We make learning toys for a large toy brand, which reopens our price every year. Its next range needs a modular block coding robot: a child builds an animal, moves it by hand, and the robot repeats the movement.

1. Volume is 20,000 sets a year. Works cost is EUR 20 at most, with tools spread over three years. Every bought part needs a second source.
2. The first model is a dog on four legs. It must stand by itself, and walk without falling over while it replays.
3. The links must also build other animals. Any link joins any other link and any powered block. A joint holds at least 8 N, and a child parts it with 30 N at most.
4. The powered movement reaches at least 75 degrees to each side. It replays 45 degrees each way once a second, with 50 g on a foot.
5. While recording, a five-year-old moves it with no more than 3 N, 50 mm from its axis.
6. The powered movement bears 0.2 N m. Forced further, it gives way unharmed and replays correctly afterwards.
7. The animal weighs 280 g at most. A powered block fits a child's hand: 95 x 65 x 80 mm at most.
8. It runs 11 hours on a 3.7 V rechargeable cell, moving a third of the time. It charges within 3 hours from a 5 V, 500 mA port over our USB Micro-B lead, whose grip measures up to 10.6 x 8.5 mm.
9. It is used indoors, under EN 71-1 and IEC 62115. Nothing poked in may reach the cell, which comes out only with a tool. The control that starts recording bears a 50 N press.
10. We mould, print, weld and assemble plastics. Regular suppliers turn, mill, press, die-cut and cast, and deliver springs, circuit boards and cells.

---

**What a wagging hand asks of the drive**

A swing of 45 degrees each way once a second peaks at 2π x 45 = 283 deg/s. A foot lies within 100 mm of the driven axis, so 50 g there asks 0.05 x 9.81 x 0.10 = 0.049 N m. The front half weighs about 65 g and nearly balances. If its centre lies 20 mm off, it adds 0.013 N m, which makes 0.062 N m in all. The same joint must turn backwards under a child's fingers.

**One motor, at the waist**

A motor at each hip would walk better. But a powered block comes to about 110 g, so three more would add 330 g to an animal allowed 280 g, and the price would go the same way. One motor between front and rear moves all four feet: it twists the front legs against the hind ones.

The child poses the rest by hand. The stem of each T link clicks round in 45 degree steps and holds 0.3 N m, so the drive can't turn it. The tail turns on two pins braked by O-rings, each estimated at 0.04 N m. The tail's 25 g, at most 48 mm out, ask 0.012.

**A mouth that fits every other mouth**

Plugs and sockets would leave half of all pairings unusable. Magnets cost more and are a swallowing hazard. I use one genderless mouth, 24 mm across: two jaws 12 mm apart grip an 11.9 mm block in the other mouth, and the other's jaws grip back. The jaws run between posts with 0.05 mm a side, so they carry bending and the barbs only hold.

Each barb sits on a spring tongue. A mount on the motor block has no tongues of its own, so two barbs hold there and four hold between links. I estimate 11 N and 22 N.

Moulding each link whole would put this mouth into every link mould. Instead one mould makes the end in five colours, 28 to a set, and the ends are welded to plain middles. This saves tool cost toward the EUR 20.

**Legs from two bends**

A straight link crosses the chest T in one plane, notch in notch, and forms the shoulders. Each leg is a 90 degree link and a 108 degree link. The 90 degree link's ends are clocked 45 degrees apart, so turning it end for end sets a leg an eighth of a turn round. Front and hind legs therefore use the same piece.

**Gears that run both ways**

A worm would lock against the child's hand, so the train is all spur gears. Three stages, 35:1 in all, would give 1.1 mN m x 35 x 0.78 = 0.030 N m, which is too little. A fifth stage would slow the joint to about 110 deg/s. Four stages give 129:1:

- free speed: 6 x 8,000 / 129 = 372 deg/s
- rated torque: 1.1 mN m x 129 x 0.72 = 0.10 N m
- torque left at 283 deg/s: 4 mN m x (1 - 283/372) x 129 x 0.72 = 0.089 N m

The motor is a brushed 130-size can. The first three stages are module 0.4 and the last is 0.5. At 0.2 N m the last pinion's teeth carry 18 N over 3.9 mm: 18 / (3.9 x 0.5 x 0.25) = 37 MPa. With module 0.4 and the same teeth it would be 58 MPa, above the 45 MPa or so at which moist PA6 yields. PA6 and acetal alternate along the train, because unlike plastics wear each other less.

The output gear runs in two sintered bushes of 6 mm bore. The legs don't load them: the 28 mm hub runs in a collar of the shells, which takes the bending.

**Slipping without losing the place**

A springy acetal ring in the hub clicks over at 0.2 N m, well under the 0.37 N m of the stalled motor. The potentiometer's shaft passes through the hollow output gear and turns with the hub, beyond the clutch. A slip therefore changes neither the recorded angle nor the zero. An encoder on the motor would lose both. The hub has no stops. At a stop the chest link's stem would click round at 0.3 N m before the clutch could help, and replays would be wrong until the child turned it back. So the potentiometer has a hollow rotor that turns without end, on a turned brass shaft, and the clutch slips at any angle. The controller replays up to 85 degrees each way. The potentiometer is blind for up to 40 degrees on the far side; from there the controller turns the hub on until it reads again.

**An egg round the motor**

Laid end to end, hub, gears and motor take 61 mm and the cell 36.5 mm, which is 98 mm before any wall. So the cell lies beside the motor, the potentiometer sits on the output axis and the board lies above. The egg is 82 mm long with its hub, 56 wide and 72 high, and has six mounts.

The seam mounts are closed behind. A die-cut ABS guard shuts each side mount off from the cell. The button lands on a ledge of the shells after 1 mm, just as the switch bottoms. How much of a hard press still reaches the board is to be tested.

Moving a third of the time, I expect 10 + 100/3 = 43 mA. Play ends at 3.6 V, which leaves about a tenth of the cell unused, so a 600 mAh cell gives 540 mAh and lasts 12.5 hours. A 500 mAh cell would stop after 10.4. Charging at 0.28 A takes 2.1 hours plus the tail of the charge.

**What the moulds ask**

At 20,000 sets, with 560,000 link ends a year, all the shaped plastic pieces are injection moulded. ABS serves for shells and links. Acetal serves for the hub, the clutch ring and the detent springs.

The shells part on the seam, and their ribs thicken toward the wall with 0.7 degrees of draft. Where cavity and core shut on each other, as in the barbs' windows, the faces lean 3 degrees. The link middles part in the link's plane, with slides for their ends.

**Wires, building and opening**

No wire crosses a joint. Five wires from motor and potentiometer share one plug, and three from the cell share another. Both sockets stand at the board's open edge.

The left shell lies flat and takes guard, cell, the finished drive, button and board. The plugs go in, the cell's last, and then the right shell and four screws. The same four screws open it for a new cell.

**Against the brief**

- Cost: not costed. The shared link end, the single motor, the moulded gears and the potentiometer serve it. Whether it keeps to EUR 20 isn't shown: parts, welding, assembly and the tools' share over 60,000 sets must be added up before release.
- Second source: met by the types chosen. A potentiometer with its own 32 mm flatted shaft would be unusual, and an ATtiny1614 controller has one maker. So an 11 mm hollow-rotor potentiometer, which Alps and Murata both sell, sits on a turned shaft; samples of both are to be tried in its seat. The board takes an STM8S003F3 from ST or an N76E003 from Nuvoton on the same pads, each with its own program. The other bought parts are common sizes.
- Standing: met by estimate. The weight lies 36 mm ahead of the hind feet and 68 mm up, 28 degrees from tipping. At the worst twist only about 10 degrees remain.
- Walking without falling: missed. It gains only a few millimetres a swing, and wide swings once a second can sit it on its tail on a grippy floor. That is the price of one motor. To help it stay up, its side mounts are turned 15 degrees, which sets the hind feet further back; whether they must turn more is to be worked out and tried on such a floor.
- Any link to any link or block: met, as all link ends, the hub and the block's five other mounts have matching mouths.
- Joint forces of 8 to 30 N: estimated at 11 on a mount, 17 where links cross and 22 end to end, but only about 8.5 across a 108 degree link, which has no barbs of its own there, and next to nothing between two such links laid notch in notch, which misses the 8 N. So that notch needs barbs too; all to be tested.
- Reach of 75 degrees: met, with 85.
- Pace with 50 g: met by estimate. At 3.0 V the joint would reach only 302 deg/s unloaded, and a loaded swing would lag. So the controller ends play at 3.6 V, where 3.89 mN m x (1 - 283/362) x 129 x 0.72 = 0.079 N m are left for the 0.062 needed; to be tested with the 50 g.
- Recording force: about 0.10 N m at that pace, or 2 N at 50 mm; to be tested.
- Giving way above 0.2 N m: the clutch does this at any angle. But it is set at the very 0.2 N m that the joint must bear, so some would slip too early. The ring must be made stiffer, short of the stem's 0.3 N m, and the last pinion's teeth worked out for that; its torque is to be tested, and so is replay from the potentiometer's blind angle.
- Mass: met by estimate, 243 g.
- Block size: met, 82 x 56 x 72 mm.
- Running time: met by estimate, with 540 / (10 + 100/3) = 12.5 hours. With 20 mA for the controller and the lights it would be only 10.1. So one light burns at a time: 5 mA for the controller, 3 for the light and 1.6 for the potentiometer and the voltage reference make 9.6; to be tested.
- Charging: 0.28 A suits the port, and the recess is 11.4 x 9.3 mm for the grip. The 3 hours are to be tested.
- Toy safety and the 50 N press: to be tested. Guards, closed mounts and screws cover the cell.

**Not yet ready for release**

The model that follows has its hind feet set back, but nothing shows yet that it stays up on a grippy floor. It also still lacks the barbs in the 108 degree link's notch and the stiffer clutch ring. All this holds up its release.

design.py (build123d, millimetres) builds the pieces and their assembly, and ends with product, the parts list, where each made piece names the folder of its shop programs. Its other words: bodies: what moves as one, the first standing still; joins: how the copies of a body hold; joints: a tree, each at 0 in the pose drawn; stops: copies that meet at the end of a range; couples: gears, screws, belts and cables; followers: pushed along until they touch; cables: drawn only; order: each copy with the way it comes from, and how far; show: about six seconds of the product at work; bends: pressed aside as the other moves; yearly: how many are made in a year; spec: the ratings, loads, sizes and flows of such a product; drives: what moves each axis; balances: it walks, flies, swims or balances. Part 1 of 2:

FILE: design.py
"""Record-and-replay block robot, built as a puppy: one motor block, eleven snap-together links and a tail."""

import functools
import math

from build123d import *


UP = (Align.CENTER, Align.CENTER, Align.MIN)
DOWN = (Align.CENTER, Align.CENTER, Align.MAX)
DRAFT = 0.7  # ribs, bores and pockets
SHUT_OFF = 3  # the lean of edges along which the halves of a mould shut on each other
CORNER_R = 0.7  # inside corners of the hidden mouldings: half a wall
GATE_ROOM = 0.5  # more room at a gate that runs close past another piece, so that its vestige can't rub
PLAY = 0.2  # between mouldings that slide together or turn
GRIP, PRESS = 2.9, 0.04  # a press seat is straight for that length and that tight on each side; it only centres, and a shoulder holds
LEAD_IN = 0.5  # chamfers that guide one piece into another
TOOTH_NOSE, PRELOAD = 0.3, 0.15  # the teeth of detent and clutch, and how far their grooves keep them sprung

# The mouth: the set's genderless coupling, the same on every link end, on the hub and on the motor block
END_R = 12
MOUTH = 10  # from an end's base to the plane where two mouths meet
MATED = 2 * MOUTH
SEAM = 6  # the seam waves this far to each side of that plane
SEAM_GAP = 0.2
END_OUTLINE = [(END_R, 0), (11, 9.5), (9.8, 14), (8, 17)]
BLOCK = 6  # half the gap between the jaws
SNUG = 0.05  # on each side of a jaw
FLANK = BLOCK - SNUG  # half the block that the other jaws grip
JAW_TIP = 14.9
TENON, POST = 4.4, 7.4  # each jaw's inner part, of that half width, runs between two posts of the other block, so that jaws and not barbs bear bending both ways
BARB, BARB_W, BARB_LEAD, BARB_RAMP = 0.5, 4, 28, 60
CATCH = 2.8  # from the meeting plane to the edge that a barb hooks under
TONGUE_ROOT, TONGUE_W, TONGUE_T, TONGUE_GAP = 5.6, 4.2, 1.35, 0.6  # each barb presses with 3.3 N at 23 MPa and holds 5.5 N: 11 N on a mount, 22 N end to end
WINDOW_W = BARB_W + 0.6
END_WALL, TONGUE_WALL = 1.2, 1.5
SOCKET_D, SOCKET_DEPTH, KEY_W, KEY_R = 19, 1.9, 3, 10.1  # two keys let an end be welded on in one position only
SPIGOT_BORE, SPIGOT_H = 16, 1.7
KEY_RIB = 3.8  # half the gap between the ribs that key a swivel
END_ROOM = 2 * (FLANK - END_WALL)
POCKET_DEPTH, POCKET_HALF = 6.6, 9.2  # a mount's pockets, which take the jaws
POCKET_WALL, MOUNT_TOP = 1.3, 1.8

# Link middles: from the point where the axes meet to the ends' bases
STRAIGHT, TEE, ELBOW, SHIN = 14, 14, 13, 15
SHIN_ANGLE = 108
# How far each end's jaws are turned from its link's plane. All links of one colour are alike, and a bent link is turned
#   end for end to set a leg an eighth of a turn round; that puts the seam of the knees a little off
BAR_CLOCKS, ELBOW_CLOCKS, SHIN_CLOCKS = (0, 90), (135, 90), (45, 0)
SHIN_TAPER = 10  # of its spigots, which the slides leave aslant
FLANGE_RIM, FLANGE_HUB = 1.5, 2
BAR, WEB = 16, 6.5  # the notch is as long as the bar is wide
NOTCH = BAR / 2 + 0.05
CHEEK_H = 7.6  # the cheeks reach back to the flanges, and guide the crossing link
LEAF_W, LEAF_T, LEAF_GAP = 6, 1.1, 0.9  # a leaf let into each cheek carries the barb, so a thumb bends it only until the barb is flush; links cross and part at 17 N
NOTCH_CATCH, NOTCH_BARB = 5.4, 0.4
SHIN_FLOOR, SHIN_BACK, SHIN_ROUND, SHIN_CHEEK = -5.5, -14.5, 4.5, 4
ELBOW_WAIST, ELBOW_DEPTH = 10.6, 9.3  # half axes of the section on the mitre
ELBOW_RIM = 0.8

# Turning mouth of the T links
SWIVEL_HEAD, SWIVEL_SHANK, SWIVEL_WALL = 12.4, 10.5, 1.3
SWIVEL_TOP, SWIVEL_CAP, SWIVEL_SHOULDER = -0.4, 1.6, 12.3
SWIVEL_STEPS, DETENT_TIP, DETENT_TOOTH, DETENT_FLANK = 8, 6.8, 2.6, 50
DETENT_L, DETENT_W, DETENT_H = 10.8, 5.8, 10
DETENT_T, DETENT_ROOT, DETENT_BOW = 1, 2, 2.3  # thickness of its arms at tip and root, and of the bow between them
DETENT_OUTER_R, DETENT_INNER_R = 4.8, 3.2
DETENT_CREST, DETENT_LEAD = 0.6, 0.6  # a tooth has its full height for that length at the arm's tip, and falls by that much from there
DETENT_AT = Pos(0, 0, SWIVEL_TOP - SWIVEL_CAP - PLAY) * Rot(0, 0, 180 / SWIVEL_STEPS)

# L block and turning pins
EYE_D, EYE_W, EYE_BORE = 28, 7, 21.6
TAIL_BACK, TAIL_UP = 64, 48
TAIL_KNEE, TAIL_BEND = 22, 16
ARM_W, ARM_T, ARM_WALL, ARM_EDGE = 12.5, 6.6, 2.7, 2  # the wall bears 14 N at the tip, which is more than the mount holds
RISER_TOP = TAIL_KNEE - 1.8  # of the pocket behind the riser
ARM_ASIDE = (EYE_D - ARM_W) / 2 - 0.6
SPOOL_L = EYE_W + PLAY
SPOOL_D = EYE_BORE - 0.3
SPOOL_WEB = 1.6
RING_BORE, RING_CORD, RING_GROOVE = 19, 1.5, 2

# Motor block: origin on the output's axis, y backward
EGG_X, EGG_Y, EGG_Z, EGG_FULL = 28, 37.5, 36, 2.7  # half axes and exponent of the egg
EGG_CENTRE = (5, -6)
WALL = 2.2
LIP = 1.4
HUB_Y, HUB_R, HUB_L = -40, 14, 11.8
HUB_FLANGE_R, HUB_FLANGE = 15.5, 1.5
HUB_BORE_R = 12.2
COLLAR_Y, COLLAR_END, COLLAR_R = -34, -26.5, 17.6
SIDE_MOUNT, REAR_MOUNT, MOUNT_REACH = 25.5, 40, 12
HIP, HIND_SWING = (EGG_CENTRE[0], -12), 15  # y and z of the side mounts, and how far they are turned to set the hind feet back
SEAM_MOUNTS = [  # y and z of the block's top, its direction, and how far the pockets reach
    (2.5, 28.5, 0, 14.5),
    (REAR_MOUNT, EGG_CENTRE[1], -90, MOUNT_REACH - 0.4),
    (10, -40.5, 180, 14.5),
]
SHELL_SCREWS = [(-20, 17.8), (-24.6, -23), (29, -25), (36.5, 10.3)]
WELL_D, WELL_FLOOR, SHELL_PILOT = 4.6, 1.6, 1.75
BUTTON_Y, BUTTON_D, SHELF_Z, RIB = 29.5, 12, 17.5, 1.4
BUTTON_TRAVEL, BUTTON_LIFT = 1, 0.4  # from resting on the switch down to its stop in the shells, and up to the shelf
BUTTON_WING, BUTTON_FOOT, BUTTON_LEG, LEDGE_T = 2, 14.9, 2.8, 1.6
GUARD_L, GUARD_W, GUARD_T, GUARD_R = 16, 20, 1, 3  # shuts the hollow behind each side mount, so that no pin or drink reaches the cell

# Gear case: origin on the deck at the output, z forward, y up
DECK_Y, DECK, CASE_WALL = -9.2, 2.4, 1.3
RIM, COVER, DRUM = 7.9, 1.6, 14.2
FINE, COARSE, SHIFT, BACKLASH = 0.4, 0.5, 0.35, 0.06  # modules, profile shift, thinning of each tooth
STAGES = [(12, 38, FINE), (12, 40, FINE), (12, 40, FINE), (12, 44, COARSE)]  # pinion, wheel, module
LEVELS = [(0.3, 1.8), (2.6, 4.3), (5.1, 7.3), (8.1, 12)]  # the four wheels, from and to; they stay 0.55 apart wherever they float
FLOAT = 0.1  # at each thrust face
GEAR_GATE_R, GATE_TRACK_W = 4, 3  # the wheels are gated in their backs, outside the thrust faces; the first one's gate runs over a track in the deck
GEAR_TOPS = (LEVELS[2][0] - FLOAT / 2, RIM - FLOAT, LEVELS[3][1] + 0.2)
RATIO = math.prod(wheel / pinion for pinion, wheel, _ in STAGES)  # 129
CENTRES = [(pinion + wheel) * module / 2 for pinion, wheel, module in STAGES]
GEAR_PIN, PIN_LENGTHS, PIN_FOOT = 1.5, (16, 12), -1.5
BORE_PLAY = 0.12  # of the gears on their pins and of the output in its bushes
PIN_HOLE, PIN_SEAT = GEAR_PIN - 0.02, GEAR_PIN + 0.03  # in the case and in the cover: the pins are pressed into the one, and stand square for the other
PIN_A = Vector(CENTRES[3], 0).rotate(Axis.Z, -120)
PIN_B = PIN_A + Vector(CENTRES[2], 0).rotate(Axis.Z, -90)
MOTOR_AT = PIN_A + Vector(CENTRES[0], 0).rotate(Axis.Z, -30)
CASE_SCREWS = [(-12, 10), (12, 10), (5.5, -26)]
CASE_PILOT, CASE_BOSS_R = 1.6, 3.4
DOWELS, DOWEL_D, DOWEL_L = [(-13.4, 2.5), (9.9, -13.5)], 2, 3.6  # they locate the cover before it meets the pins
SLOT_ROOM = 0.3  # the dowels and the short pin sit in slots that point at the long pin, so that case and cover may shrink unlike and still hold the shafts square
LUGS_Z, LUG_W, LUG_TIP, LUG_SEAT = (7, -16), 5, 19.6, 17.8
BUSH_BORE, BUSH_D, BUSH_L = 6, 10, 4
FRONT_BUSH = LEVELS[3][1] + 0.2
JOURNAL, NOSE_D, SPLINE_FLATS = BUSH_BORE - BORE_PLAY, 5.8, 4.6
OUTPUT_BORE, OUTPUT_WEB = 2.5, 8.2  # the potentiometer's shaft runs free through the output gear to the hub
WAIST_RANGE = 85  # the controller replays no further; the hub itself turns without end

# Slip clutch inside the hub
DRIVER_Z, DRIVER_DISC, CLUTCH_H = 17.6, 1.4, 3.6
CLUTCH_R, CLUTCH_WALL, CLUTCH_TEETH, CLUTCH_TIP, CLUTCH_FLANK = 11.6, 1.1, 12, HUB_BORE_R + 0.4, 40
DRIVER_BAR, DRIVER_REACH, FORK_T, FORK_SWELL = 3, 9.6, 1.8, 0.5
DRIVER_TOP = DRIVER_Z + DRIVER_DISC + CLUTCH_H
NOSE_END = DRIVER_TOP - 0.3

# Bought units and their seats
DC_MOTOR_D = 20.1  # can diameter
DC_MOTOR_FLATS = [15.1]  # thickness over the can's flats; none if it is round
DC_MOTOR_BODY = 25  # length of the can and its end cap
DC_MOTOR_CAP = 5  # length of the end cap
DC_MOTOR_TABS = 3  # length of the terminals behind it
DC_MOTOR_SHAFT = 2  # shaft diameter, round
DC_MOTOR_SHAFT_L = 9  # shaft's end from the front
DC_MOTOR_BOSS = 6.1  # boss round the shaft, diameter
DC_MOTOR_BOSS_H = 1.6  # boss height
DC_MOTOR_SCREWS = []  # threads in the front from the middle, along x; none if it is clamped
DC_MOTOR_THREAD = 0  # their thread
DC_MOTOR_VENTS = []  # cooling windows in the can, height; none if closed
MOTOR_TAB_AT = 0.33 * DC_MOTOR_D
KNURL_D, KNURL_L, KNURL_RIBS = 2.05, 7.2, 12
PINION_BORE, PINION_Z, PINION_L, CRADLE = DC_MOTOR_SHAFT - 0.04, -0.2, 2.2, 13  # the pinion's gate stays 0.6 off the motor's boss
POT_W, POT_H, POT_PITCH = 11, 2.2, 2.5
POT_ROTOR, POT_BORE, POT_BORE_FLAT = 5.6, 4, 3.5  # its hollow rotor, which turns without end
POT_HEAD = 1.1  # of the turned shaft, between the rotor and the output gear
POT_SHAFT, POT_SHAFT_L, POT_FLAT, POT_FLAT_L = 2, 32, 1.5, 6
POT_Z, POT_TAG, POT_TAG_Y = -BUSH_L - 1.2, 2.5, -3.5
CELL_T, CELL_W, CELL_L, CELL_BOARD, CELL_BOARD_T = 7, 25, 32, 4.5, 3.6
CELL_Y, CELL_Z = -6, -10  # front end, and the middle of its width
PAD_L, PAD_W, PAD_T, PAD_R = 28, 20, 1, 2
BED_X = SIDE_MOUNT - POCKET_DEPTH - POCKET_WALL - GUARD_T

# Board
BOARD_Z, BOARD_T = 7.5, 1.2
BOARD_HALF, BOARD_FRONT, BOARD_REAR = 16.8, -5.5, 33
BOARD_RIBS, BOARD_NOTCH_W, BOARD_NOTCH = (0, 31.4), 2.2, 1.2
FORK_JAW, FORK_MOUTH = 1.8, 0.8
LEFT_FORKS, RIGHT_FORKS = (10, 6.5), (12, 12)  # where they begin: the long left ones hold the board upright until the right shell is on
USB_Y, USB_EDGE, USB_MOUTH = 22.5, 20.2, 21.4
USB_W, USB_H, USB_L = 7.5, 2.6, 5.6  # USB Micro-B receptacle
USB_GRIP = (10.6, 8.5)  # the largest grip of a USB Micro-B plug
SWITCH_Y, SWITCH_H, SWITCH_BODY, SWITCH_TRAVEL = BUTTON_Y, 5, 3.5, 1
PLUG_PITCH, HEADER_H, PLUG_OUT = 2, 6, 2  # JST PH
DRIVE_PLUG, CELL_PLUG = (12, 11), (12, 23.5)  # both at the edge that lies open, where a finger and thumb pinch them home

PITCH, HEIGHT = 20.5, 55.8  # nose down, with the shoulders that high; the weight lies 36 ahead of the hind feet: 28 degrees from tipping, and 10 at the worst twist
TAIL_LEAN = -1
EGG_AT = TEE + MOUTH - HUB_Y


def slope(length, degrees=DRAFT):
    return length * math.tan(math.radians(degrees))


def polar(radius, degrees):
    return Vector(radius, 0).rotate(Axis.Z, degrees)


def turned(degrees):
    return Rot(0, 0, degrees)


def edges_at(builder, z):
    """The edges that lie level at that height."""
    return builder.edges().filter_by(Plane.XY).filter_by_position(Axis.Z, z - 0.01, z + 0.01)


def lead_in(radius, flare=LEAD_IN, depth=LEAD_IN):
    """The chamfer of a bore whose mouth lies on z = 0 and opens upward."""
    with BuildPart() as funnel:
        Cone(radius - flare / 2, radius + flare, 1.5 * depth, align=DOWN)
    return funnel.part


def press_seat(section, depth, flare=DRAFT, grip=GRIP):
    """A press seat with its floor on z = 0 and its mouth above."""
    with BuildPart() as hollow:
        extrude(section, amount=grip)
        extrude(Pos(0, 0, grip) * section, amount=depth - grip, taper=-flare)
    return hollow.part


def pilot(diameter, depth):
    """The hole for a thread-forming screw, below z = 0."""
    with BuildPart() as hole:
        Cone((diameter - slope(depth)) / 2, (diameter + slope(depth)) / 2, depth, align=DOWN)
    return hole.part


def shut_off(section, shut, depth):
    """A way that widens from its section on z = 0: steeply as far as the mould's halves shut on each other, and by the draft from there."""
    with BuildPart() as hollow:
        extrude(section, amount=shut, taper=-SHUT_OFF)
        extrude(hollow.faces().sort_by(Axis.Z)[-1], amount=depth - shut, taper=-DRAFT)
    return hollow.part


def v_teeth(count, reach, flank, depth, nose=TOOTH_NOSE):
    """V teeth round z, the first on +x. Their flanks lie where those of a tooth with its tip at that reach do, whatever their own nose."""
    apex = reach + TOOTH_NOSE * (1 / math.cos(math.radians(flank)) - 1)
    half = depth / math.tan(math.radians(flank))
    with BuildSketch() as tooth:
        Polygon((apex, 0), (apex - depth, half), (apex - depth, -half), align=None)
        fillet(tooth.vertices().sort_by(Axis.X)[-1], nose)
    with BuildSketch() as row:
        with PolarLocations(0, count):
            add(tooth.sketch)
    return row.sketch


def tooth_grooves(count, reach, flank):
    return v_teeth(count, reach - PRELOAD, flank, 1, TOOTH_NOSE - 0.1)


# ---------------------------------------------------------------- link ends

def seam_cutter():
    """All that lies above the seam, a wave with two crests that runs level along every radius."""
    turns = [45 + 7.5 * k for k in range(48)]
    rise = [SEAM * (9 * math.cos(math.radians(2 * a)) - math.cos(math.radians(6 * a))) / 8 for a in turns]
    rings = [
        Edge.make_spline([polar(r, a) + (0, 0, MOUTH - SEAM_GAP + z) for a, z in zip(turns, rise)], periodic=True, parameters=list(range(len(turns) + 1)))
        for r in (BLOCK - 2, END_R + 2)
    ]
    return Solid.extrude(Face.make_surface_from_curves(*rings), (0, 0, MATED))


def tongue_reliefs():
    """A U-shaped slot down each jaw, which leaves its barb on a tapered spring tongue."""
    front, back, high = BLOCK - BARB - 0.15, BLOCK + 0.3 + TONGUE_T, MATED - TONGUE_ROOT
    with BuildPart() as tongues:  # with the block between them
        with BuildSketch():
            Rectangle(2 * front, 2 * END_R)
            Rectangle(2 * END_R, TONGUE_W)
        extrude(amount=high, taper=SHUT_OFF)
        Cone(back, back - slope(high), high, rotation=(0, 0, 90), align=UP, mode=Mode.INTERSECT)
    with BuildSketch() as outline:
        Circle(back + TONGUE_GAP)
        Rectangle(2 * END_R, TONGUE_W + 2 * TONGUE_GAP, mode=Mode.INTERSECT)
    with BuildPart() as reliefs:
        with Locations((0, 0, TONGUE_ROOT)):
            add(shut_off(outline.sketch, MOUTH - END_WALL - TONGUE_ROOT, high))
            add(tongues.part, mode=Mode.SUBTRACT)
    return reliefs.part


def barb_windows(floor, depth):
    """The windows that the barbs click into, in the flanks on x of a block with its top on z = 0; they are open down to that floor."""
    with BuildSketch() as sill:
        Rectangle(2 * (FLANK + 0.05 + slope(CATCH)), WINDOW_W)
    return Pos(0, 0, -CATCH) * Rot(180, 0, 0) * shut_off(sill.sketch, floor - CATCH, depth - CATCH)


def barb_slot():
    """The slot through the block of a link end, whose top is the barbs' back ramp."""
    foot, crest = MOUTH - END_WALL - 1, MOUTH + CATCH + 0.3
    with BuildPart() as slot:
        with BuildSketch(Plane.XZ):
            with BuildLine():
                half = [(BLOCK + 0.25, foot), (BLOCK + 0.15, crest - slope(BARB + 0.15, 90 - BARB_RAMP)), (BLOCK - BARB, crest)]
                Polyline(*half, *[(-x, z) for x, z in half[::-1]], close=True)
            make_face()
        extrude(amount=BARB_W, both=True)
        with BuildSketch(Plane.XY.offset(foot)):
            Rectangle(2 * END_R, WINDOW_W)
        extrude(amount=MOUTH, taper=SHUT_OFF, mode=Mode.INTERSECT)
    return slot.part


def keyed_round(grow=0.0):
    """The section of a link end's socket, with its keys on y."""
    with BuildSketch() as section:
        Circle(SOCKET_D / 2 + grow)
        Rectangle(KEY_W + 2 * grow, 2 * (KEY_R + grow))
    return section.sketch


def mortises(depth):
    """The ways between a block's posts, on x and below z = 0, in which the jaws run."""
    with BuildPart() as ways:
        with BuildSketch():
            with Locations(*[turned(side) * Pos(FLANK, 0) for side in (0, 180)]):
                Rectangle(POST + 0.6 - FLANK, 2 * (TENON + SNUG), align=(Align.MIN, Align.CENTER))
        extrude(amount=-depth, taper=DRAFT)
    return ways.part


def tenons():
    """The straight inner part of both jaws, chamfered at its tip."""
    with BuildPart() as pair:
        with BuildSketch(Plane.XY.offset(MOUTH)):
            with Locations(*[turned(side) * Pos(BLOCK, 0) for side in (0, 180)]):
                Rectangle(POST + 0.4 - BLOCK, 2 * TENON, align=(Align.MIN, Align.CENTER))
        extrude(amount=JAW_TIP - MOUTH, taper=DRAFT)
        chamfer([edge for edge in pair.edges().group_by(Axis.Z)[-1] if abs(edge.center().X) < POST], LEAD_IN)
    return pair.part


@functools.cache
def end_room():
    """The hollow of a link end, with the slot under the barbs and the windows in the block's flanks."""
    ceiling = MOUTH - END_WALL
    with BuildPart() as room:
        extrude(keyed_round(), amount=SOCKET_DEPTH, taper=1)
        with BuildSketch(Plane.XY.offset(SOCKET_DEPTH)):
            SlotOverall(SOCKET_D - 0.4, END_ROOM + 0.1)
        extrude(amount=ceiling - SOCKET_DEPTH, taper=1)
        with BuildSketch(Plane.XY.offset(ceiling)):  # the walls that the tongues grow from
            with GridLocations(2 * BLOCK + 0.6 + TONGUE_WALL, 1, 2, 1):
                Rectangle(TONGUE_WALL, END_ROOM + 1)
        extrude(amount=SOCKET_DEPTH - ceiling, taper=DRAFT, mode=Mode.SUBTRACT)
        with BuildSketch(Plane.YZ):  # ribs on both sides of each window, which key a swivel
            with BuildLine():
                back = END_ROOM / 2 + 0.2
                Polyline((back, SOCKET_DEPTH + 0.1), (KEY_RIB, SOCKET_DEPTH + 1.1), (KEY_RIB - 0.1, ceiling), (back, ceiling), close=True)
            make_face()
            mirror(about=Plane.YZ)
        extrude(amount=KEY_RIB, both=True, mode=Mode.SUBTRACT)
        add(barb_slot())
        add(Pos(0, 0, MOUTH) * turned(90) * barb_windows(JAW_TIP - MOUTH + SEAM_GAP, MOUTH - SOCKET_DEPTH + 1))
    return room.part


@functools.cache
def make_link_end():
    reliefs = tongue_reliefs()
    with BuildPart() as end:
        with BuildSketch(Plane.XZ):
            with BuildLine():
                Spline(*END_OUTLINE, tangents=((-0.04, 1), (-1, 0.9)))
                Polyline(END_OUTLINE[-1], (0, END_OUTLINE[-1][1]), (0, 0), END_OUTLINE[0])
            make_face()
        revolve(axis=Axis.Z)
        add(seam_cutter(), mode=Mode.SUBTRACT)
        with BuildSketch(Plane.XY.offset(MOUTH)):  # the gap between the jaws
            Rectangle(2 * (POST + 2 * SNUG), 2 * END_R)
        extrude(amount=MOUTH, taper=-DRAFT, mode=Mode.SUBTRACT)
        with BuildSketch(Plane.XY.offset(MOUTH)):  # the block
            Rectangle(2 * POST, 2 * POST)
        extrude(amount=-(MOUTH - 1), taper=-DRAFT)
        add(Pos(0, 0, MOUTH) * turned(90) * mortises(JAW_TIP - MOUTH + SEAM_GAP), mode=Mode.SUBTRACT)
        add(tenons())
        with BuildSketch(Plane.XZ):  # barbs, with a long lead-in
            with BuildLine():
                root, crest = MOUTH + CATCH, MOUTH + CATCH + 0.7
                Polyline((BLOCK + 1, root - 1), (BLOCK - BARB, root), (BLOCK - BARB, crest), (BLOCK + 1, crest + slope(BARB + 1, 90 - BARB_LEAD)), close=True)
            make_face()
            mirror(about=Plane.YZ)
        extrude(amount=BARB_W / 2, both=True)
        add(end_room(), mode=Mode.SUBTRACT)
        add(reliefs, mode=Mode.SUBTRACT)
        split(bisect_by=Plane.XY.offset(JAW_TIP), keep=Keep.BOTTOM)
    return end.part


# ---------------------------------------------------------------- link middles

@functools.cache
def spigot(taper=1, keyed=True):
    """The ring on z = 0 that enters a link end's socket: keyed and welded in it, or plain and free to turn."""
    with BuildPart() as ring:
        if keyed:
            extrude(keyed_round(-0.02), amount=SPIGOT_H, taper=taper)
        else:
            Cylinder((SOCKET_D - PLAY) / 2, SPIGOT_H, align=UP)
        if taper < SHIN_TAPER:
            chamfer(ring.edges().group_by(Axis.Z)[-1], 0.3)
        Cone(SPIGOT_BORE / 2, SPIGOT_BORE / 2 + slope(SPIGOT_H, taper), SPIGOT_H, align=UP, mode=Mode.SUBTRACT)
    return ring.part


@functools.cache
def flange(taper=1, keyed=True):
    """The disc that carries a link end on z = 0."""
    with BuildPart() as disc:
        with BuildSketch(Plane.XZ):
            with BuildLine():
                Polyline((0, 0), (END_R, 0), (END_R, -FLANGE_RIM), (3, -FLANGE_HUB), (0, -FLANGE_HUB), close=True)
            make_face()
        revolve(axis=Axis.Z)
        add(spigot(taper, keyed))
    return disc.part


def notch_barbs():
    """A short barb in the middle of each leaf, with a long lead-in and a 30 degree ramp under it."""
    with BuildPart() as barbs:
        with BuildSketch(Plane.XZ):
            with BuildLine():
                crest, top = NOTCH - NOTCH_BARB, CHEEK_H - 0.1
                Polyline((NOTCH + 0.2, NOTCH_CATCH - 0.45), (crest, NOTCH_CATCH + 0.6), (crest, NOTCH_CATCH + 0.8), (NOTCH + 0.1, top), (NOTCH + 0.2, top), close=True)
            make_face()
            mirror(about=Plane.YZ)
        extrude(amount=BARB_W / 2, both=True)
    return barbs.part


def catch_grooves(floor):
    """The recesses in a bar's sides for the barbs of the link that crosses it."""
    with BuildPart() as grooves:
        with Locations(*[(0, side * BAR / 2, floor - NOTCH_CATCH) for side in (-1, 1)]):
            Box(WINDOW_W, 2 * NOTCH_BARB + 0.1, CHEEK_H - NOTCH_CATCH, align=DOWN)
    return grooves.part


def facing(length, degrees):
    """The base of an end whose axis lies in the link's plane XZ, turned from +z toward +x."""
    return Rot(0, degrees, 0) * Pos(0, 0, length)


def bar_ends(length):
    return [facing(length, way) * turned(clock) for way, clock in zip((-90, 90), BAR_CLOCKS)]


def leaf_reliefs():
    """A U-shaped slot down each cheek, which leaves its barb on a leaf."""
    back = NOTCH + LEAF_T
    with BuildPart() as reliefs:
        with BuildSketch():
            RectangleRounded(2 * (back + LEAF_GAP), LEAF_W + 2 * LEAF_GAP, 0.6)
            Rectangle(2 * back, LEAF_W, mode=Mode.SUBTRACT)
            Rectangle(2 * (NOTCH - 0.6), BAR, mode=Mode.SUBTRACT)
        extrude(amount=CHEEK_H + 1, taper=-DRAFT)
    return reliefs.part


def notched_bar(length, cored):
    """The middle of the straight and T links: two flanges on x, and a notch that opens to +z and lets two links cross in one plane."""
    reach = length - FLANGE_RIM + 0.2
    with BuildPart() as bar:
        with BuildSketch(Plane.XZ):
            with BuildLine():
                half = [(NOTCH, 0), (NOTCH, CHEEK_H - LEAD_IN), (NOTCH + LEAD_IN / 2, CHEEK_H), (reach, CHEEK_H), (reach, -WEB)]
                Polyline(*half, *[(-x, z) for x, z in half[::-1]], close=True)
            make_face()
        extrude(amount=BAR / 2, both=True, taper=DRAFT)
        add(leaf_reliefs(), mode=Mode.SUBTRACT)
        add(notch_barbs())
        add(catch_grooves(0), mode=Mode.SUBTRACT)
        with Locations(*bar_ends(length)):
            add(flange())
        for side in (-1, 1):  # web and cheeks are cored out from both ends
            for z, wide, high, deep in ((-WEB / 2 + 0.1, BAR - 4, WEB - 3.2, cored), (CHEEK_H / 2 - 0.7, BAR - 5, CHEEK_H - 2.6, length - NOTCH - LEAF_T - LEAF_GAP - 1.3)):
                with BuildSketch(Plane.YZ.offset(side * length)):
                    with Locations((0, z)):
                        RectangleRounded(wide, high, 1)
                extrude(amount=deep, dir=(-side, 0, 0), taper=1, mode=Mode.SUBTRACT)
    return bar.part


def swivel_seat():
    """The round socket in the floor of the T link's notch, with the grooves of the detent and a funnel that squeezes its spring."""
    radius, depth = (SWIVEL_HEAD + PLAY) / 2, SWIVEL_SHOULDER + PLAY / 2
    with BuildPart() as seat:
        Cone(radius - slope(depth), radius, depth, align=DOWN)
        with Locations(DETENT_AT * Pos(0, 0, -DETENT_TOOTH - 2 * PLAY)):
            add(extrude(tooth_grooves(SWIVEL_STEPS, DETENT_TIP, DETENT_FLANK), amount=WEB, taper=-DRAFT, mode=Mode.PRIVATE))
        add(lead_in(radius, DETENT_TIP + PLAY - radius, 1.4))
    return seat.part


def make_straight_middle():
    return notched_bar(STRAIGHT, STRAIGHT - 0.7)


def make_tee_middle():
    with BuildPart() as middle:
        add(notched_bar(TEE, TEE - NOTCH))
        with Locations((0, 0, -WEB + 0.3)):  # the stem's neck
            Cylinder(BAR / 2 - 0.2, TEE - WEB - 1, align=DOWN)
        with BuildSketch(Plane.XZ):  # gussets between the three flanges
            with Locations((0, -WEB + 0.3)):
                Rectangle(2 * (TEE - 1.2), TEE - WEB - 0.9, align=(Align.CENTER, Align.MAX))
        extrude(amount=1, both=True)
        with Locations(facing(TEE - PLAY / 2, 180)):
            add(flange(keyed=False))
        add(swivel_seat(), mode=Mode.SUBTRACT)
        with Locations((0, 0, -SWIVEL_SHOULDER)):
            Cylinder((SWIVEL_SHANK + PLAY) / 2, TEE, align=DOWN, mode=Mode.SUBTRACT)
    return middle.part


def swivel_window(length=SWIVEL_HEAD):
    """Half of the window across the swivel's head, which holds the detent spring."""
    with BuildPart() as window:
        with BuildSketch(Plane.YZ):
            with Locations((0, PLAY)):
                Rectangle(DETENT_W + PLAY / 2, DETENT_H + 2 * PLAY, align=(Align.CENTER, Align.MAX))
        extrude(amount=length, taper=-DRAFT)
    return window.part


def make_swivel():
    """Drops through the notch of a T link. Its flats lie between the ribs of the stem's end, and its tip is welded to that end's ceiling."""
    tip, top = TEE + MOUTH - END_WALL, SWIVEL_TOP
    head, shank, bore = SWIVEL_HEAD / 2, SWIVEL_SHANK / 2, KEY_RIB - 0.2 - SWIVEL_WALL
    window = swivel_window()
    with BuildPart() as swivel:
        with BuildSketch(Plane.XZ):
            with BuildLine():
                outside = [(head, top), (head - slope(SWIVEL_SHOULDER), -SWIVEL_SHOULDER), (shank, -SWIVEL_SHOULDER), (shank - 0.15, -tip + 0.4), (shank - 0.55, -tip)]
                Polyline((0, top), *outside, (bore, -tip), (bore - 0.15, -SWIVEL_SHOULDER - SWIVEL_WALL), (0, -SWIVEL_SHOULDER - SWIVEL_WALL), close=True)
            make_face()
        revolve(axis=Axis.Z)
        with BuildSketch(Plane.XY.offset(-TEE - SOCKET_DEPTH + 0.2)):  # flats that key it in the end
            with GridLocations(1, 2 * (KEY_RIB + 0.98), 1, 2):
                Rectangle(SWIVEL_SHANK, 2)
        extrude(amount=-MOUTH, taper=-1, mode=Mode.SUBTRACT)
        with Locations(DETENT_AT, DETENT_AT * Rot(0, 0, 180)):
            add(window, mode=Mode.SUBTRACT)
    return swivel.part


def make_detent_spring():
    """A U of tapered arms, with its tips on z = 0 and a tooth on each; they click round the T link in steps of 45 degrees, and hold 0.3 N m greased, half as much again as the clutch."""
    with BuildPart() as teeth:
        extrude(v_teeth(2, DETENT_TIP, DETENT_FLANK, 1.7), amount=DETENT_TOOTH, dir=(0, 0, -1))
        with Locations((0, 0, -DETENT_TOOTH)):  # lead-in
            foot, rise = DETENT_TIP - DETENT_LEAD, DETENT_LEAD / (DETENT_TOOTH - DETENT_CREST)
            Cone(foot, foot + rise * DETENT_TOOTH, DETENT_TOOTH, rotation=(0, 0, 90), align=UP, mode=Mode.INTERSECT)
    with BuildPart() as spring:
        with BuildSketch(Plane.XZ):
            with BuildLine():
                x, floor = DETENT_L / 2, DETENT_BOW - DETENT_H
                FilletPolyline((-x, 0), (-x, -DETENT_H), (x, -DETENT_H), (x, 0), radius=DETENT_OUTER_R)
                FilletPolyline((DETENT_T - x, 0), (DETENT_ROOT - x, floor), (x - DETENT_ROOT, floor), (x - DETENT_T, 0), radius=DETENT_INNER_R)
                for side in (-1, 1):
                    Line((side * x, 0), (side * (x - DETENT_T), 0))
            make_face()
        extrude(amount=DETENT_W / 2, both=True)
        add(teeth.part)
    return spring.part


def mitre(shift=0.0, along=0.0):
    """The plane that halves the elbow, shifted toward the end on +x, with its origin that far from the corner."""
    return Plane(Vector(1, 0, 1).normalized() * along + Vector(1, 0, -1).normalized() * shift, x_dir=(0, 1, 0), z_dir=(1, 0, -1))


def elbow_skin(inset=0.0):
    """The bend between the two rims, or what lies that far inside it."""
    rim = ELBOW - ELBOW_RIM
    with BuildPart() as bend:
        with BuildSketch(Plane((rim, 0, 0), x_dir=(0, 1, 0), z_dir=(1, 0, 0))):
            Circle(END_R - inset)
        with BuildSketch(mitre(0, ELBOW * math.sqrt(2) - ELBOW_DEPTH - 1.5)):
            Ellipse(ELBOW_WAIST - inset, ELBOW_DEPTH - 0.7 * inset)
        with BuildSketch(Plane((0, 0, rim), x_dir=(0, 1, 0), z_dir=(0, 0, -1))):
            Circle(END_R - inset)
        loft()
    return bend.part


def elbow_room():
    """What is cored out of the elbow from its end on +x, up to a web on the mitre."""
    radius = SPIGOT_BORE / 2 - 0.1
    with BuildPart() as room:
        add(elbow_skin(3))
        with Locations(facing(ELBOW, 90)):
            Cylinder(radius + 0.5, ELBOW_RIM + 0.1, align=DOWN)
            Cone(radius - slope(2 * ELBOW, 1), radius, 2 * ELBOW, align=DOWN, mode=Mode.INTERSECT)
        split(bisect_by=mitre(0.8))
    return room.part


ELBOW_ENDS = [facing(ELBOW, way) * turned(clock) for way, clock in zip((90, 0), ELBOW_CLOCKS)]


def make_elbow_middle():
    """The 90 degree middle, with its ends on +x and +z."""
    room = elbow_room()
    with BuildPart() as middle:
        add(elbow_skin())
        with Locations(facing(ELBOW, 90), facing(ELBOW, 0)):
            Cylinder(END_R, ELBOW_RIM, align=DOWN)
        with Locations(*ELBOW_ENDS):
            add(spigot())
        add([room, room.mirror(mitre())], mode=Mode.SUBTRACT)
    return middle.part


SHIN_FACES = [facing(SHIN, side * (180 - SHIN_ANGLE / 2)) for side in (-1, 1)]
SHIN_ENDS = [face * turned(clock) for face, clock in zip(SHIN_FACES, SHIN_CLOCKS)]


def make_shin_middle():
    """The 108 degree middle. Its notch lies open to hands on the outside of the bend, so its cheeks are stiff, and only the other link's barbs catch."""
    root = [(SHIN_FACES[1] * Pos(x, 0, -FLANGE_RIM + 0.2)).position for x in (-WEB + 1.5, BAR / 2 + 0.5)]
    with BuildPart() as middle:
        with BuildSketch(Plane.XZ):
            with BuildLine():
                cheek, crest = (BAR + PLAY) / 2, SHIN_FLOOR + SHIN_CHEEK
                half = [(cheek, SHIN_FLOOR), (cheek, crest), (cheek + 1.6, crest), (cheek + 3, SHIN_FLOOR), *[(p.X, p.Z) for p in root]]
                Polyline(*half, *[(-x, z) for x, z in half[::-1]], close=True)
            make_face()
        extrude(amount=BAR / 2, both=True, taper=DRAFT)
        with BuildSketch(Plane.YZ):  # rounded on the inside of the bend
            with BuildLine():
                side = BAR / 2 + 0.1
                FilletPolyline((0, SHIN_BACK - 0.05), (side, SHIN_BACK + 0.05), (side, SHIN), radius=SHIN_ROUND)
                Line((side, SHIN), (0, SHIN))
                mirror(about=Plane.YZ)
            make_face()
        extrude(amount=SHIN + END_R, both=True, mode=Mode.INTERSECT)
        for side in (-1, 1):  # pockets in both sides leave a web and three ribs
            with BuildSketch(Plane.XZ.offset(side * BAR / 2)):
                with Locations((0, (SHIN_FLOOR + SHIN_BACK) / 2)):
                    Trapezoid(21.5, SHIN_FLOOR - SHIN_BACK - 3.4, SHIN_ANGLE / 2, rotation=180)
                    with GridLocations(4.6, 1, 3, 1):
                        Rectangle(1.5, BAR, mode=Mode.SUBTRACT)
            extrude(amount=BAR / 2 - 0.9, dir=(0, side, 0), taper=1, mode=Mode.SUBTRACT)
        add(catch_grooves(SHIN_FLOOR), mode=Mode.SUBTRACT)
        with Locations(*SHIN_ENDS):
            add(flange(SHIN_TAPER))
    return middle.part


# ---------------------------------------------------------------- tail

def make_pin_spool():
    """The journal of a turning pin, with a groove for its O-ring. A link end is welded to each spigot, inside its socket and away from the eye."""
    with BuildPart() as spool:
        with BuildSketch(Plane.XZ) as section:
            with BuildLine():
                journal, groove, bore = SPOOL_D / 2, RING_GROOVE / 2, SPIGOT_BORE / 2 - 0.1
                outside = [(RING_BORE / 2, 0), (RING_BORE / 2, groove - 0.1), (journal, groove + 0.1), (journal - slope(SPOOL_L / 2 - groove), SPOOL_L / 2)]
                Polyline((0, 0), *outside, (bore, SPOOL_L / 2), (bore - 0.1, SPOOL_WEB / 2), (0, SPOOL_WEB / 2), close=True)
            make_face()
            fillet(section.vertices().sort_by_distance((bore, SPOOL_WEB / 2))[0], SPOOL_WEB / 2)
        revolve(axis=Axis.Z)
        with Locations(Pos(0, 0, SPOOL_L / 2) * turned(90)):
            add(spigot())
        mirror(about=Plane.XY)
    return spool.part


def arm_path(outward):
    """The L block's arm seen from the side, that far outside its middle line."""
    with BuildLine() as path:
        FilletPolyline((0, 0), (0, TAIL_KNEE), (TAIL_BACK - EYE_D / 2 - 5, TAIL_UP), (TAIL_BACK, TAIL_UP), radius=TAIL_BEND)
    return path.wire().offset_2d(abs(outward), side=Side.LEFT if outward > 0 else Side.RIGHT, closed=False)


def arm_side(outer, inner):
    with BuildSketch(Plane.YZ) as side:
        with BuildLine():
            add([arm_path(outer), arm_path(inner)])
            Line((-outer, 0), (-inner, 0))
            Line((TAIL_BACK, TAIL_UP + outer), (TAIL_BACK, TAIL_UP + inner))
        make_face()
    return side.sketch


def arm_plan(width):
    """The arm seen from above: it leaves the first eye on its left and meets the second on its right."""
    stations = [(-ARM_ASIDE, -EYE_W), (-ARM_ASIDE, 12), (ARM_ASIDE, TAIL_BACK - 21), (ARM_ASIDE, TAIL_BACK - 1)]
    with BuildLine() as path:
        FilletPolyline(*stations, radius=(14, 40))
    with BuildSketch() as plan:
        with BuildLine():
            add([path.wire().offset_2d(width / 2, side=side, closed=False) for side in (Side.LEFT, Side.RIGHT)])
            for x, y in (stations[0], stations[-1]):
                Line((x - width / 2, y), (x + width / 2, y))
        make_face()
    return plan.sketch


def arm_body(width, outer, inner):
    with BuildPart() as arm:
        extrude(arm_plan(width), amount=TAIL_UP + EYE_W, dir=(0, 0, 1), taper=DRAFT)
        extrude(arm_side(outer, inner), amount=EYE_D, both=True, mode=Mode.INTERSECT)
    return arm.part


@functools.cache
def arm_hollows():
    """What is cored out of the arm: a channel from below, and a pocket in the riser from behind."""
    inner, collar = ARM_T / 2 - ARM_WALL, EYE_BORE / 2 + ARM_WALL + 0.4
    with BuildPart() as channel:
        add(arm_body(ARM_W - 2 * ARM_WALL - 0.4, inner, -EYE_W))
        with BuildSketch(Plane.XY.offset(EYE_D / 2)):
            with Locations((0, EYE_W / 2 + 0.7)):
                Rectangle(2 * EYE_D, TAIL_BACK - EYE_W - 3, align=(Align.CENTER, Align.MIN))
            with Locations((0, TAIL_BACK)):
                Circle(collar - slope(TAIL_UP - EYE_D / 2, 1), mode=Mode.SUBTRACT)
        extrude(amount=TAIL_UP - EYE_W, taper=1, mode=Mode.INTERSECT)
    with BuildPart() as pocket:
        with BuildSketch(Plane.XZ.offset(-EYE_W)):
            with Locations((-ARM_ASIDE, RISER_TOP)):
                RectangleRounded(ARM_W - 2 * ARM_WALL - 0.6, RISER_TOP - 7.5, 1, align=(Align.CENTER, Align.MAX))
            Circle(collar, mode=Mode.SUBTRACT)
        extrude(amount=2 * EYE_W, taper=1)
        extrude(arm_side(inner, -EYE_W), amount=EYE_D, both=True, mode=Mode.INTERSECT)
    return channel.part, pocket.part


def eye():
    with BuildPart() as ring:
        with BuildSketch(Plane.XZ):
            with BuildLine():
                Line((0, -EYE_W / 2), (EYE_D / 2 - 1.2, -EYE_W / 2))
                ThreePointArc((EYE_D / 2 - 1.2, -EYE_W / 2), (EYE_D / 2, 0), (EYE_D / 2 - 1.2, EYE_W / 2))
                Polyline((EYE_D / 2 - 1.2, EYE_W / 2), (0, EYE_W / 2), (0, -EYE_W / 2))
            make_face()
        revolve(axis=Axis.Z)
    return ring.part


ROOT_EYE, TIP_EYE = Rot(90, 0, 0), Pos(0, TAIL_BACK, TAIL_UP)


def make_l_block():
    with BuildPart() as block:
        add(arm_body(ARM_W, ARM_T / 2, -ARM_T / 2))
        back = extrude(arm_side(EYE_W, ARM_T / 2 - 0.1), amount=EYE_D, both=True, mode=Mode.PRIVATE)
        fillet([edge for edge in block.edges() if back.is_inside(edge @ 0.5) and abs((edge % 0.5).X) < 0.9], ARM_EDGE)
        with Locations(ROOT_EYE, TIP_EYE):
            add(eye())
            for turn in (0, 180):
                Cone(EYE_BORE / 2, EYE_BORE / 2 + slope(EYE_W), EYE_W, rotation=(turn, 0, 0), align=UP, mode=Mode.SUBTRACT)
                with Locations(Rot(turn, 0, 0) * Pos(0, 0, EYE_W / 2 - 0.6)):  # lead-in for the O-ring
                    Cone(EYE_BORE / 2, EYE_BORE / 2 + 0.5, 1, align=UP, mode=Mode.SUBTRACT)
        add(arm_hollows(), mode=Mode.SUBTRACT)
    return block.part


# ---------------------------------------------------------------- motor block: shells, hub, button

@functools.cache
def egg_half(inset=0.0):
    """The egg on the +x side of its seam, or what lies that far inside it."""
    def fullness(degrees):
        return (abs(math.cos(math.radians(degrees))) ** EGG_FULL + abs(math.sin(math.radians(degrees))) ** EGG_FULL) ** (-1 / EGG_FULL)

    outline = [polar(fullness(a), a) for a in range(-45, 315, 15)]
    with BuildPart() as egg:
        for station in (polar(fullness(10.5 * k), 10.5 * k) for k in range(9)):
            x = (EGG_X - inset) * station.Y
            size = station.X * (1 - slope(x, 1) / EGG_Y)
            with BuildSketch(Plane.YZ.offset(x)):
                with BuildLine():
                    Spline([(EGG_CENTRE[0] + (EGG_Y - inset) * size * p.X, EGG_CENTRE[1] + (EGG_Z - inset) * size * p.Y) for p in outline], periodic=True)
                make_face()
        loft()
    return egg.part


def mount_plan(reach, grow=0.0):
    """A mount's outline: the block between two half ellipses, with the jaws on x."""
    with BuildSketch() as plan:
        with BuildLine():
            for side in (0, 180):
                EllipticalCenterArc(polar(BLOCK, side), reach - BLOCK + grow, POCKET_HALF + grow, start_angle=side - 90, arc_size=180)
                Line((-BLOCK, polar(POCKET_HALF + grow, side + 90).Y), (BLOCK, polar(POCKET_HALF + grow, side + 90).Y))
        make_face()
    return plan.sketch


def mount_windows():
    """The windows in the flanks of a mount's block, which run on through the floor of its pockets."""
    return barb_windows(POCKET_DEPTH, POCKET_DEPTH + POCKET_WALL + 1)


def end_on_mount(reach, height, hollow):
    """For a mount that is moulded along its own axis, with its block's top on z = 0: its housing, what is open outside, and what is hollow inside."""
    floor = POCKET_DEPTH + POCKET_WALL
    with BuildPart() as housing:
        loft([Pos(0, 0, -floor) * mount_plan(reach, POCKET_WALL - 0.2), Pos(0, 0, height) * mount_plan(reach, POCKET_WALL + 0.1)])
    with BuildPart() as outside:
        loft([Pos(0, 0, -POCKET_DEPTH) * mount_plan(reach, -0.2), Pos(0, 0, 4) * mount_plan(reach, 0.1)])
        with BuildSketch():
            Rectangle(2 * POST, 3 * POCKET_HALF)
        extrude(amount=-floor, taper=-DRAFT, mode=Mode.SUBTRACT)
        add(mortises(POCKET_DEPTH))
    with BuildPart() as inside:
        with BuildSketch(Plane.XY.offset(-MOUNT_TOP)):
            Rectangle(END_ROOM, hollow)
        extrude(amount=-floor, taper=-DRAFT)
        add(mount_windows())
    return housing.part, outside.part, inside.part


def seam_mount(y, z, degrees, reach):
    """For half of a mount that lies on the seam: its housing, which runs on to the wall, and what is open outside."""
    place = Plane.YZ.location * Location((y, z), degrees)
    with BuildPart() as pockets:
        for flank, deep in ((POST - 0.1, EGG_X), (FLANK - 0.02, TENON)):  # beyond the posts, and between them
            with BuildSketch(place):
                with Locations(*[(side * (flank + reach + 0.3) / 2, -POCKET_DEPTH - 0.1) for side in (-1, 1)]):
                    Rectangle(reach + 0.3 - flank, 20, align=(Align.CENTER, Align.MIN))
            extrude(amount=deep + SNUG / 2, taper=DRAFT)
    with BuildPart() as housing:
        with BuildSketch(place):
            with Locations((0, -POCKET_DEPTH - POCKET_WALL)):
                Rectangle(2 * (reach + 0.3 + POCKET_WALL), 14, align=(Align.CENTER, Align.MIN))
            with Locations((0, -POCKET_DEPTH)):  # the block's hollow has a floor, so that its windows lead nowhere
                Rectangle(END_ROOM, POCKET_DEPTH - MOUNT_TOP, align=(Align.CENTER, Align.MIN), mode=Mode.SUBTRACT)
        extrude(amount=EGG_X, taper=-DRAFT)
        add(pockets.part, mode=Mode.SUBTRACT)
    with BuildPart() as outside:
        add(pockets.part)
        with BuildSketch(place):
            with Locations((0, -0.08)):
                Rectangle(2 * reach, 12, align=(Align.CENTER, Align.MIN))
        extrude(amount=POCKET_HALF + 1, taper=DRAFT)
        extrude(place * Rot(-90, 0, 0) * mount_plan(reach), amount=10, both=True, mode=Mode.INTERSECT)
        with BuildSketch(place):  # windows for the barbs
            with Locations((0, -CATCH)):
                Rectangle(2 * BLOCK + 1, 2.8, align=(Align.CENTER, Align.MAX))
        extrude(amount=WINDOW_W / 2)
    return housing.part, outside.part


SIDE_PLACE = Plane.YZ.offset(SIDE_MOUNT).location * Pos(HIP) * turned(HIND_SWING)
LEDGE_Z = BUTTON_FOOT - BUTTON_TRAVEL - slope(BUTTON_D / 2 + BUTTON_WING)


def collar_bore():
    """The hub's bearing in the nose, with the groove for its flange."""
    bore, groove, back = HUB_R + 0.15, HUB_FLANGE_R + 0.3, HUB_Y + HUB_L
    with BuildPart() as hollow:
        with BuildSketch(Plane.XY):
            with BuildLine():
                Polyline(
                    (0, COLLAR_Y - 1), (bore + 0.5, COLLAR_Y - 1), (bore + 0.5, COLLAR_Y), (bore, COLLAR_Y + 0.5), (bore, back - HUB_FLANGE - 0.25), (groove, back - HUB_FLANGE - 0.1),
                    (groove, back + 0.1), (bore, back + 0.25), (bore, COLLAR_END + 0.6), (0, COLLAR_END + 0.6), close=True,
                )
            make_face()
        revolve(axis=Axis.Y)
    return hollow.part


@functools.cache
def shell_openings():
    """All that opens through the seam: three mounts, the hub's bore and the button's hole."""
    with BuildPart() as button:
        with Locations((0, BUTTON_Y, LEDGE_Z - LEDGE_T - 1)):
            Cylinder(BUTTON_D / 2 + PLAY, EGG_Z, align=UP)
        with Locations((0, BUTTON_Y + BUTTON_D / 4, LEDGE_Z - 0.1)):  # behind the switch it ends above the screw's boss
            Box(2 * BUTTON_D, BUTTON_D, EGG_Z, align=(Align.CENTER, Align.MIN, Align.MAX), mode=Mode.SUBTRACT)
    return [*(seam_mount(*mount)[1] for mount in SEAM_MOUNTS), collar_bore(), button.part]


def standing(x, *shapes):
    """Ribs or bosses that begin at x and grow thicker toward the wall: rectangles (y, z, long, high) or circles (y, z, radius)."""
    with BuildPart() as ribs:
        for y, z, *size in shapes:
            with BuildSketch(Plane.YZ.offset(x)):
                with Locations((y, z)):
                    Rectangle(*size) if len(size) == 2 else Circle(*size)
            extrude(amount=EGG_X - x, taper=-DRAFT)
    return ribs.part


def slots(x, floor, *rectangles):
    """Slots (y, z, long, high) that are open at x and narrow toward their floor."""
    with BuildPart() as cutters:
        with BuildSketch(Plane.YZ.offset(floor)):
            for y, z, long, high in rectangles:
                with Locations((y, z)):
                    Rectangle(long, high)
        extrude(amount=x - floor, taper=-DRAFT)
    return cutters.part


def funnels(x, length, flare, *rectangles):
    """The flared mouths of such slots, which are open at x."""
    with BuildPart() as cutters:
        with BuildSketch(Plane.YZ.offset(x + length)):
            for y, z, long, high in rectangles:
                with Locations((y, z)):
                    Rectangle(long, high)
        extrude(amount=-length - 0.1, taper=-math.degrees(math.atan(flare / length)))
    return cutters.part


def board_forks(starts):
    z = BOARD_Z + BOARD_T / 2
    with BuildPart() as forks:
        for y, x in zip(BOARD_RIBS, starts):
            add(standing(x, (y, z, BOARD_NOTCH_W - 0.4, BOARD_T + 2 * FORK_JAW)))
            add(slots(x - 1, BOARD_HALF - BOARD_NOTCH + 0.1, (y, z, 3, BOARD_T + PLAY)), mode=Mode.SUBTRACT)
            add(funnels(x, 2 * FORK_MOUTH, FORK_MOUTH, (y, z, 3, BOARD_T + PLAY)), mode=Mode.SUBTRACT)
    return forks.part


def button_guide():
    """A shelf over the button's flange, a ledge under it that is its stop, and a wall in front that joins them."""
    front, long = BUTTON_Y - BUTTON_D / 2 - 2.1, BUTTON_D / 2 + 4
    shelf = (BUTTON_Y + 2, SHELF_Z + RIB / 2, BUTTON_D + 10, RIB)
    ledge = (front + (long - RIB) / 2, LEDGE_Z - LEDGE_T / 2, long, LEDGE_T)
    return standing(0, shelf, ledge, (front, (SHELF_Z + LEDGE_Z) / 2, RIB, SHELF_Z - LEDGE_Z + 1))


def within_skin(*fittings):
    """Ribs and bosses, cut off in the middle of the wall."""
    with BuildPart() as clipped:
        add(fittings)
        add(egg_half(WALL / 2), mode=Mode.INTERSECT)
    return clipped.part

@functools.cache
def shell_half():
    """What both shells share, on the +x side."""
    housing, outside, inside = (SIDE_PLACE * shape for shape in end_on_mount(MOUNT_REACH, 3, GUARD_W - 3.4))
    lug_y = DECK_Y - RIM - COVER / 2
    lugs = [(lug_y, z) for z in LUGS_Z]
    with BuildPart() as ribs:
        add(housing)
        with BuildSketch(SIDE_PLACE * Pos(0, 0, BED_X - SIDE_MOUNT)):  # the guard lies between these
            with GridLocations(GUARD_L + PLAY + RIB, 1, 2, 1):
                Rectangle(RIB, GUARD_W / 2)
        extrude(amount=GUARD_T + 0.1)
        add(inside, mode=Mode.SUBTRACT)
        add([seam_mount(*mount)[0] for mount in SEAM_MOUNTS])
        add(standing(0, ((COLLAR_Y + COLLAR_END) / 2 - 0.2, 0, COLLAR_END - COLLAR_Y, 2 * COLLAR_R - 1)))  # bulkhead round the hub
        add(button_guide())
        add(standing(LUG_SEAT, *[(y, z, COVER + 2.6, LUG_W + 2.6) for y, z in lugs]))  # sockets for the gear case
        add(slots(LUG_SEAT - 1, LUG_TIP + 0.1, *[(y, z, COVER + PLAY, LUG_W + PLAY) for y, z in lugs]), mode=Mode.SUBTRACT)
        add(slots(LUG_SEAT - 1, EGG_X, *[(y, z, COVER - 0.2, LUG_W - 1.8) for y, z in lugs]), mode=Mode.SUBTRACT)
        add(funnels(LUG_SEAT, 0.7, 0.4, *[(y, z, COVER + PLAY, LUG_W + PLAY) for y, z in lugs]), mode=Mode.SUBTRACT)
    with BuildPart() as collar:
        with BuildSketch(Plane.XY):
            with BuildLine():
                Polyline((COLLAR_R + 0.8, COLLAR_END + 3), (HUB_R, COLLAR_END + 3), (HUB_R, COLLAR_Y - 0.05), (COLLAR_R - 1.8, COLLAR_Y))
                TangentArc((COLLAR_R - 1.8, COLLAR_Y), (COLLAR_R, COLLAR_Y + 1.8), tangent=(1, 0.08))
                Line((COLLAR_R, COLLAR_Y + 1.8), (COLLAR_R + 0.8, COLLAR_END + 3))
            make_face()
        revolve(axis=Axis.Y)
        split(bisect_by=Plane.YZ)
    with BuildPart() as shell:
        add(egg_half())
        add(collar.part)
        add(egg_half(WALL), mode=Mode.SUBTRACT)
        add(within_skin(ribs.part))
        add([outside, *shell_openings()], mode=Mode.SUBTRACT)
    return shell.part


def seam_band(outer, inner, margin):
    """A band on the seam between two depths under the skin, which stops that far from the collar, the mounts and the button."""
    rims = [Plane.YZ.to_local_coords(egg_half(depth).faces().filter_by(Plane.YZ).sort_by(Axis.X)[0]) for depth in (outer, inner)]
    with BuildSketch(Plane.YZ) as band:
        add(rims[0])
        add(rims[1], mode=Mode.SUBTRACT)
        for y, z, radius in [(y, z, reach + 2) for y, z, _, reach in SEAM_MOUNTS] + [(COLLAR_END - 3, 0, COLLAR_R + 2), (BUTTON_Y - 1, SHELF_Z + 6, BUTTON_D)]:
            with Locations((y, z)):
                Circle(radius + margin, mode=Mode.SUBTRACT)
    return band.sketch


def screw_ties(radius):
    """The screw bosses, each tied to the wall by a rib, or standing in it."""
    (y1, z1), (y2, z2), (y3, z3), _ = SHELL_SCREWS
    return standing(0, *[(y, z, radius) for y, z in SHELL_SCREWS], (y1, z1 + 4, RIB, 8), (y2 - 4, z2, 8, RIB), (y3 + 6, z3, 12, RIB))


def screw_wells():
    with BuildPart() as wells:
        with Locations(Plane.YZ.offset(WELL_FLOOR)):
            with Locations(*SHELL_SCREWS):
                Cone(WELL_D / 2, WELL_D / 2 + slope(EGG_X), EGG_X, align=UP)
                Cylinder(1.2, WELL_FLOOR, align=DOWN)
    return wells.part


def make_right_shell():
    backstops = [  # ribs that stand edge-on behind the motor and the potentiometer, and shut them into their seats
        standing(MOTOR_AT.X + DC_MOTOR_BOSS / 2 + 1, (DECK_Y + DECK + DC_MOTOR_BODY + 0.3 + 3, MOTOR_AT.Y, 6, RIB)),
        standing(2, (DECK_Y - POT_Z + POT_H + 0.3 + 1.5, 2.5, 3, RIB)),
    ]
    with BuildPart() as shell:
        add(shell_half())
        add(within_skin(screw_ties(WELL_D / 2 + 1.2), board_forks(RIGHT_FORKS), *backstops))
        extrude(seam_band((WALL + PLAY) / 2, WALL - 0.02, 0.3), amount=LIP, dir=(-1, 0, 0))  # tongue
        add(screw_wells(), mode=Mode.SUBTRACT)
    return shell.part


USB_PLACE = Plane.YZ.offset(USB_MOUTH + 0.2).location * Pos(USB_Y, BOARD_Z + BOARD_T + USB_H / 2)


def usb_recess():
    """Room for the grip of a USB Micro-B plug."""
    with BuildPart() as recess:
        with BuildSketch(USB_PLACE):
            RectangleRounded(USB_GRIP[0] + 0.8, USB_GRIP[1] + 0.8, 1.2)
        extrude(amount=8, taper=-1)
    return recess.part


def usb_window():
    with BuildPart() as window:
        with BuildSketch(USB_PLACE):
            RectangleRounded(USB_W + 0.6, USB_H + 0.6, 0.5)
        extrude(amount=-(USB_MOUTH - USB_EDGE))
    return window.part


def make_left_shell():
    cell_y = CELL_Y + CELL_L / 2
    fittings = [
        screw_ties(2.2),
        standing(USB_EDGE + 0.2, (USB_Y, BOARD_Z + BOARD_T + USB_H / 2, USB_GRIP[0] + 3.2, USB_GRIP[1] + 3.2)),
        board_forks(LEFT_FORKS),
        standing(BED_X, (cell_y + 11.5, CELL_Z, RIB, 16)),  # with the guard, the cell's bed
        standing(BED_X - 6, (cell_y, CELL_Z - CELL_W / 2 - 0.9 - RIB / 2, PAD_L - 4, RIB)),  # and its fence
    ]
    with BuildPart() as shell:
        add(shell_half())
        add(within_skin(*fittings))
        extrude(seam_band((WALL - PLAY) / 2, WALL + 0.15, 0), amount=LIP + PLAY, dir=(1, 0, 0), mode=Mode.SUBTRACT)  # rebate
        add([usb_recess(), usb_window()], mode=Mode.SUBTRACT)
        with Locations(*[Pos(0, y, z) * Rot(0, -90, 0) for y, z in SHELL_SCREWS]):
            add(pilot(SHELL_PILOT, 9), mode=Mode.SUBTRACT)
        mirror(about=Plane.YZ, mode=Mode.REPLACE)
    return shell.part


def hub_hollows():
    """What is open on the hub's face, and what is hollow behind it, with the clutch's teeth and a funnel that squeezes its ring."""
    housing, outside, inside = end_on_mount(MOUNT_REACH - 0.6, -1, 2 * POCKET_HALF + 4)
    with BuildPart() as room:
        with Locations((0, 0, -1.8)):
            Cone(HUB_BORE_R, HUB_BORE_R - slope(HUB_L - 1.8), HUB_L - 1.8, align=DOWN)
        with BuildSketch(Plane.XY.offset(CLUTCH_H + PLAY - HUB_L)):
            add(tooth_grooves(CLUTCH_TEETH, CLUTCH_TIP, CLUTCH_FLANK))
        extrude(amount=-(CLUTCH_H + PLAY), taper=-DRAFT)
        add(Pos(0, 0, -HUB_L) * Rot(180, 0, 0) * lead_in(HUB_BORE_R, 0.6, 1))
        add(housing - inside, mode=Mode.SUBTRACT)
    return outside, room.part


def make_hub():
    """The driven mount: its face lies on z = 0, and its skirt is the clutch's toothed cup. It turns the potentiometer, so that a slip of the clutch loses no movement and no zero."""
    outside, room = hub_hollows()
    back = -POCKET_DEPTH - POCKET_WALL
    with BuildPart() as hub:
        with BuildSketch(Plane.XZ):
            with BuildLine():
                neck = -HUB_L + HUB_FLANGE
                Polyline((0, 0), (HUB_R - 0.15, 0), (HUB_R, neck), (HUB_FLANGE_R - 0.3, neck), (HUB_FLANGE_R, neck - 0.3), (HUB_FLANGE_R, -HUB_L), (0, -HUB_L), close=True)
            make_face()
        revolve(axis=Axis.Z)
        fillet(hub.edges().group_by(Axis.Z)[-1], 1)
        add([outside, room], mode=Mode.SUBTRACT)
        with Locations((HUB_FLANGE_R - GATE_ROOM, 0, -HUB_L)):  # a flat on the flange for the gate
            Box(2 * GATE_ROOM, HUB_R, HUB_FLANGE, align=(Align.MIN, Align.CENTER, Align.MIN), mode=Mode.SUBTRACT)
        with Locations((0, 0, back)):  # socket for the potentiometer's shaft, which slides in it
            Cone(2.4, 2.5, -back - 1, rotation=(0, 0, 90), align=UP)
        extrude(Pos(0, 0, back) * turned(-90) * pot_section(0.015), amount=POT_FLAT_L - 1, mode=Mode.SUBTRACT)
        add(Pos(0, 0, back) * Rot(180, 0, 0) * lead_in(POT_SHAFT / 2 - 0.3, 0.8, 0.8), mode=Mode.SUBTRACT)
    return hub.part
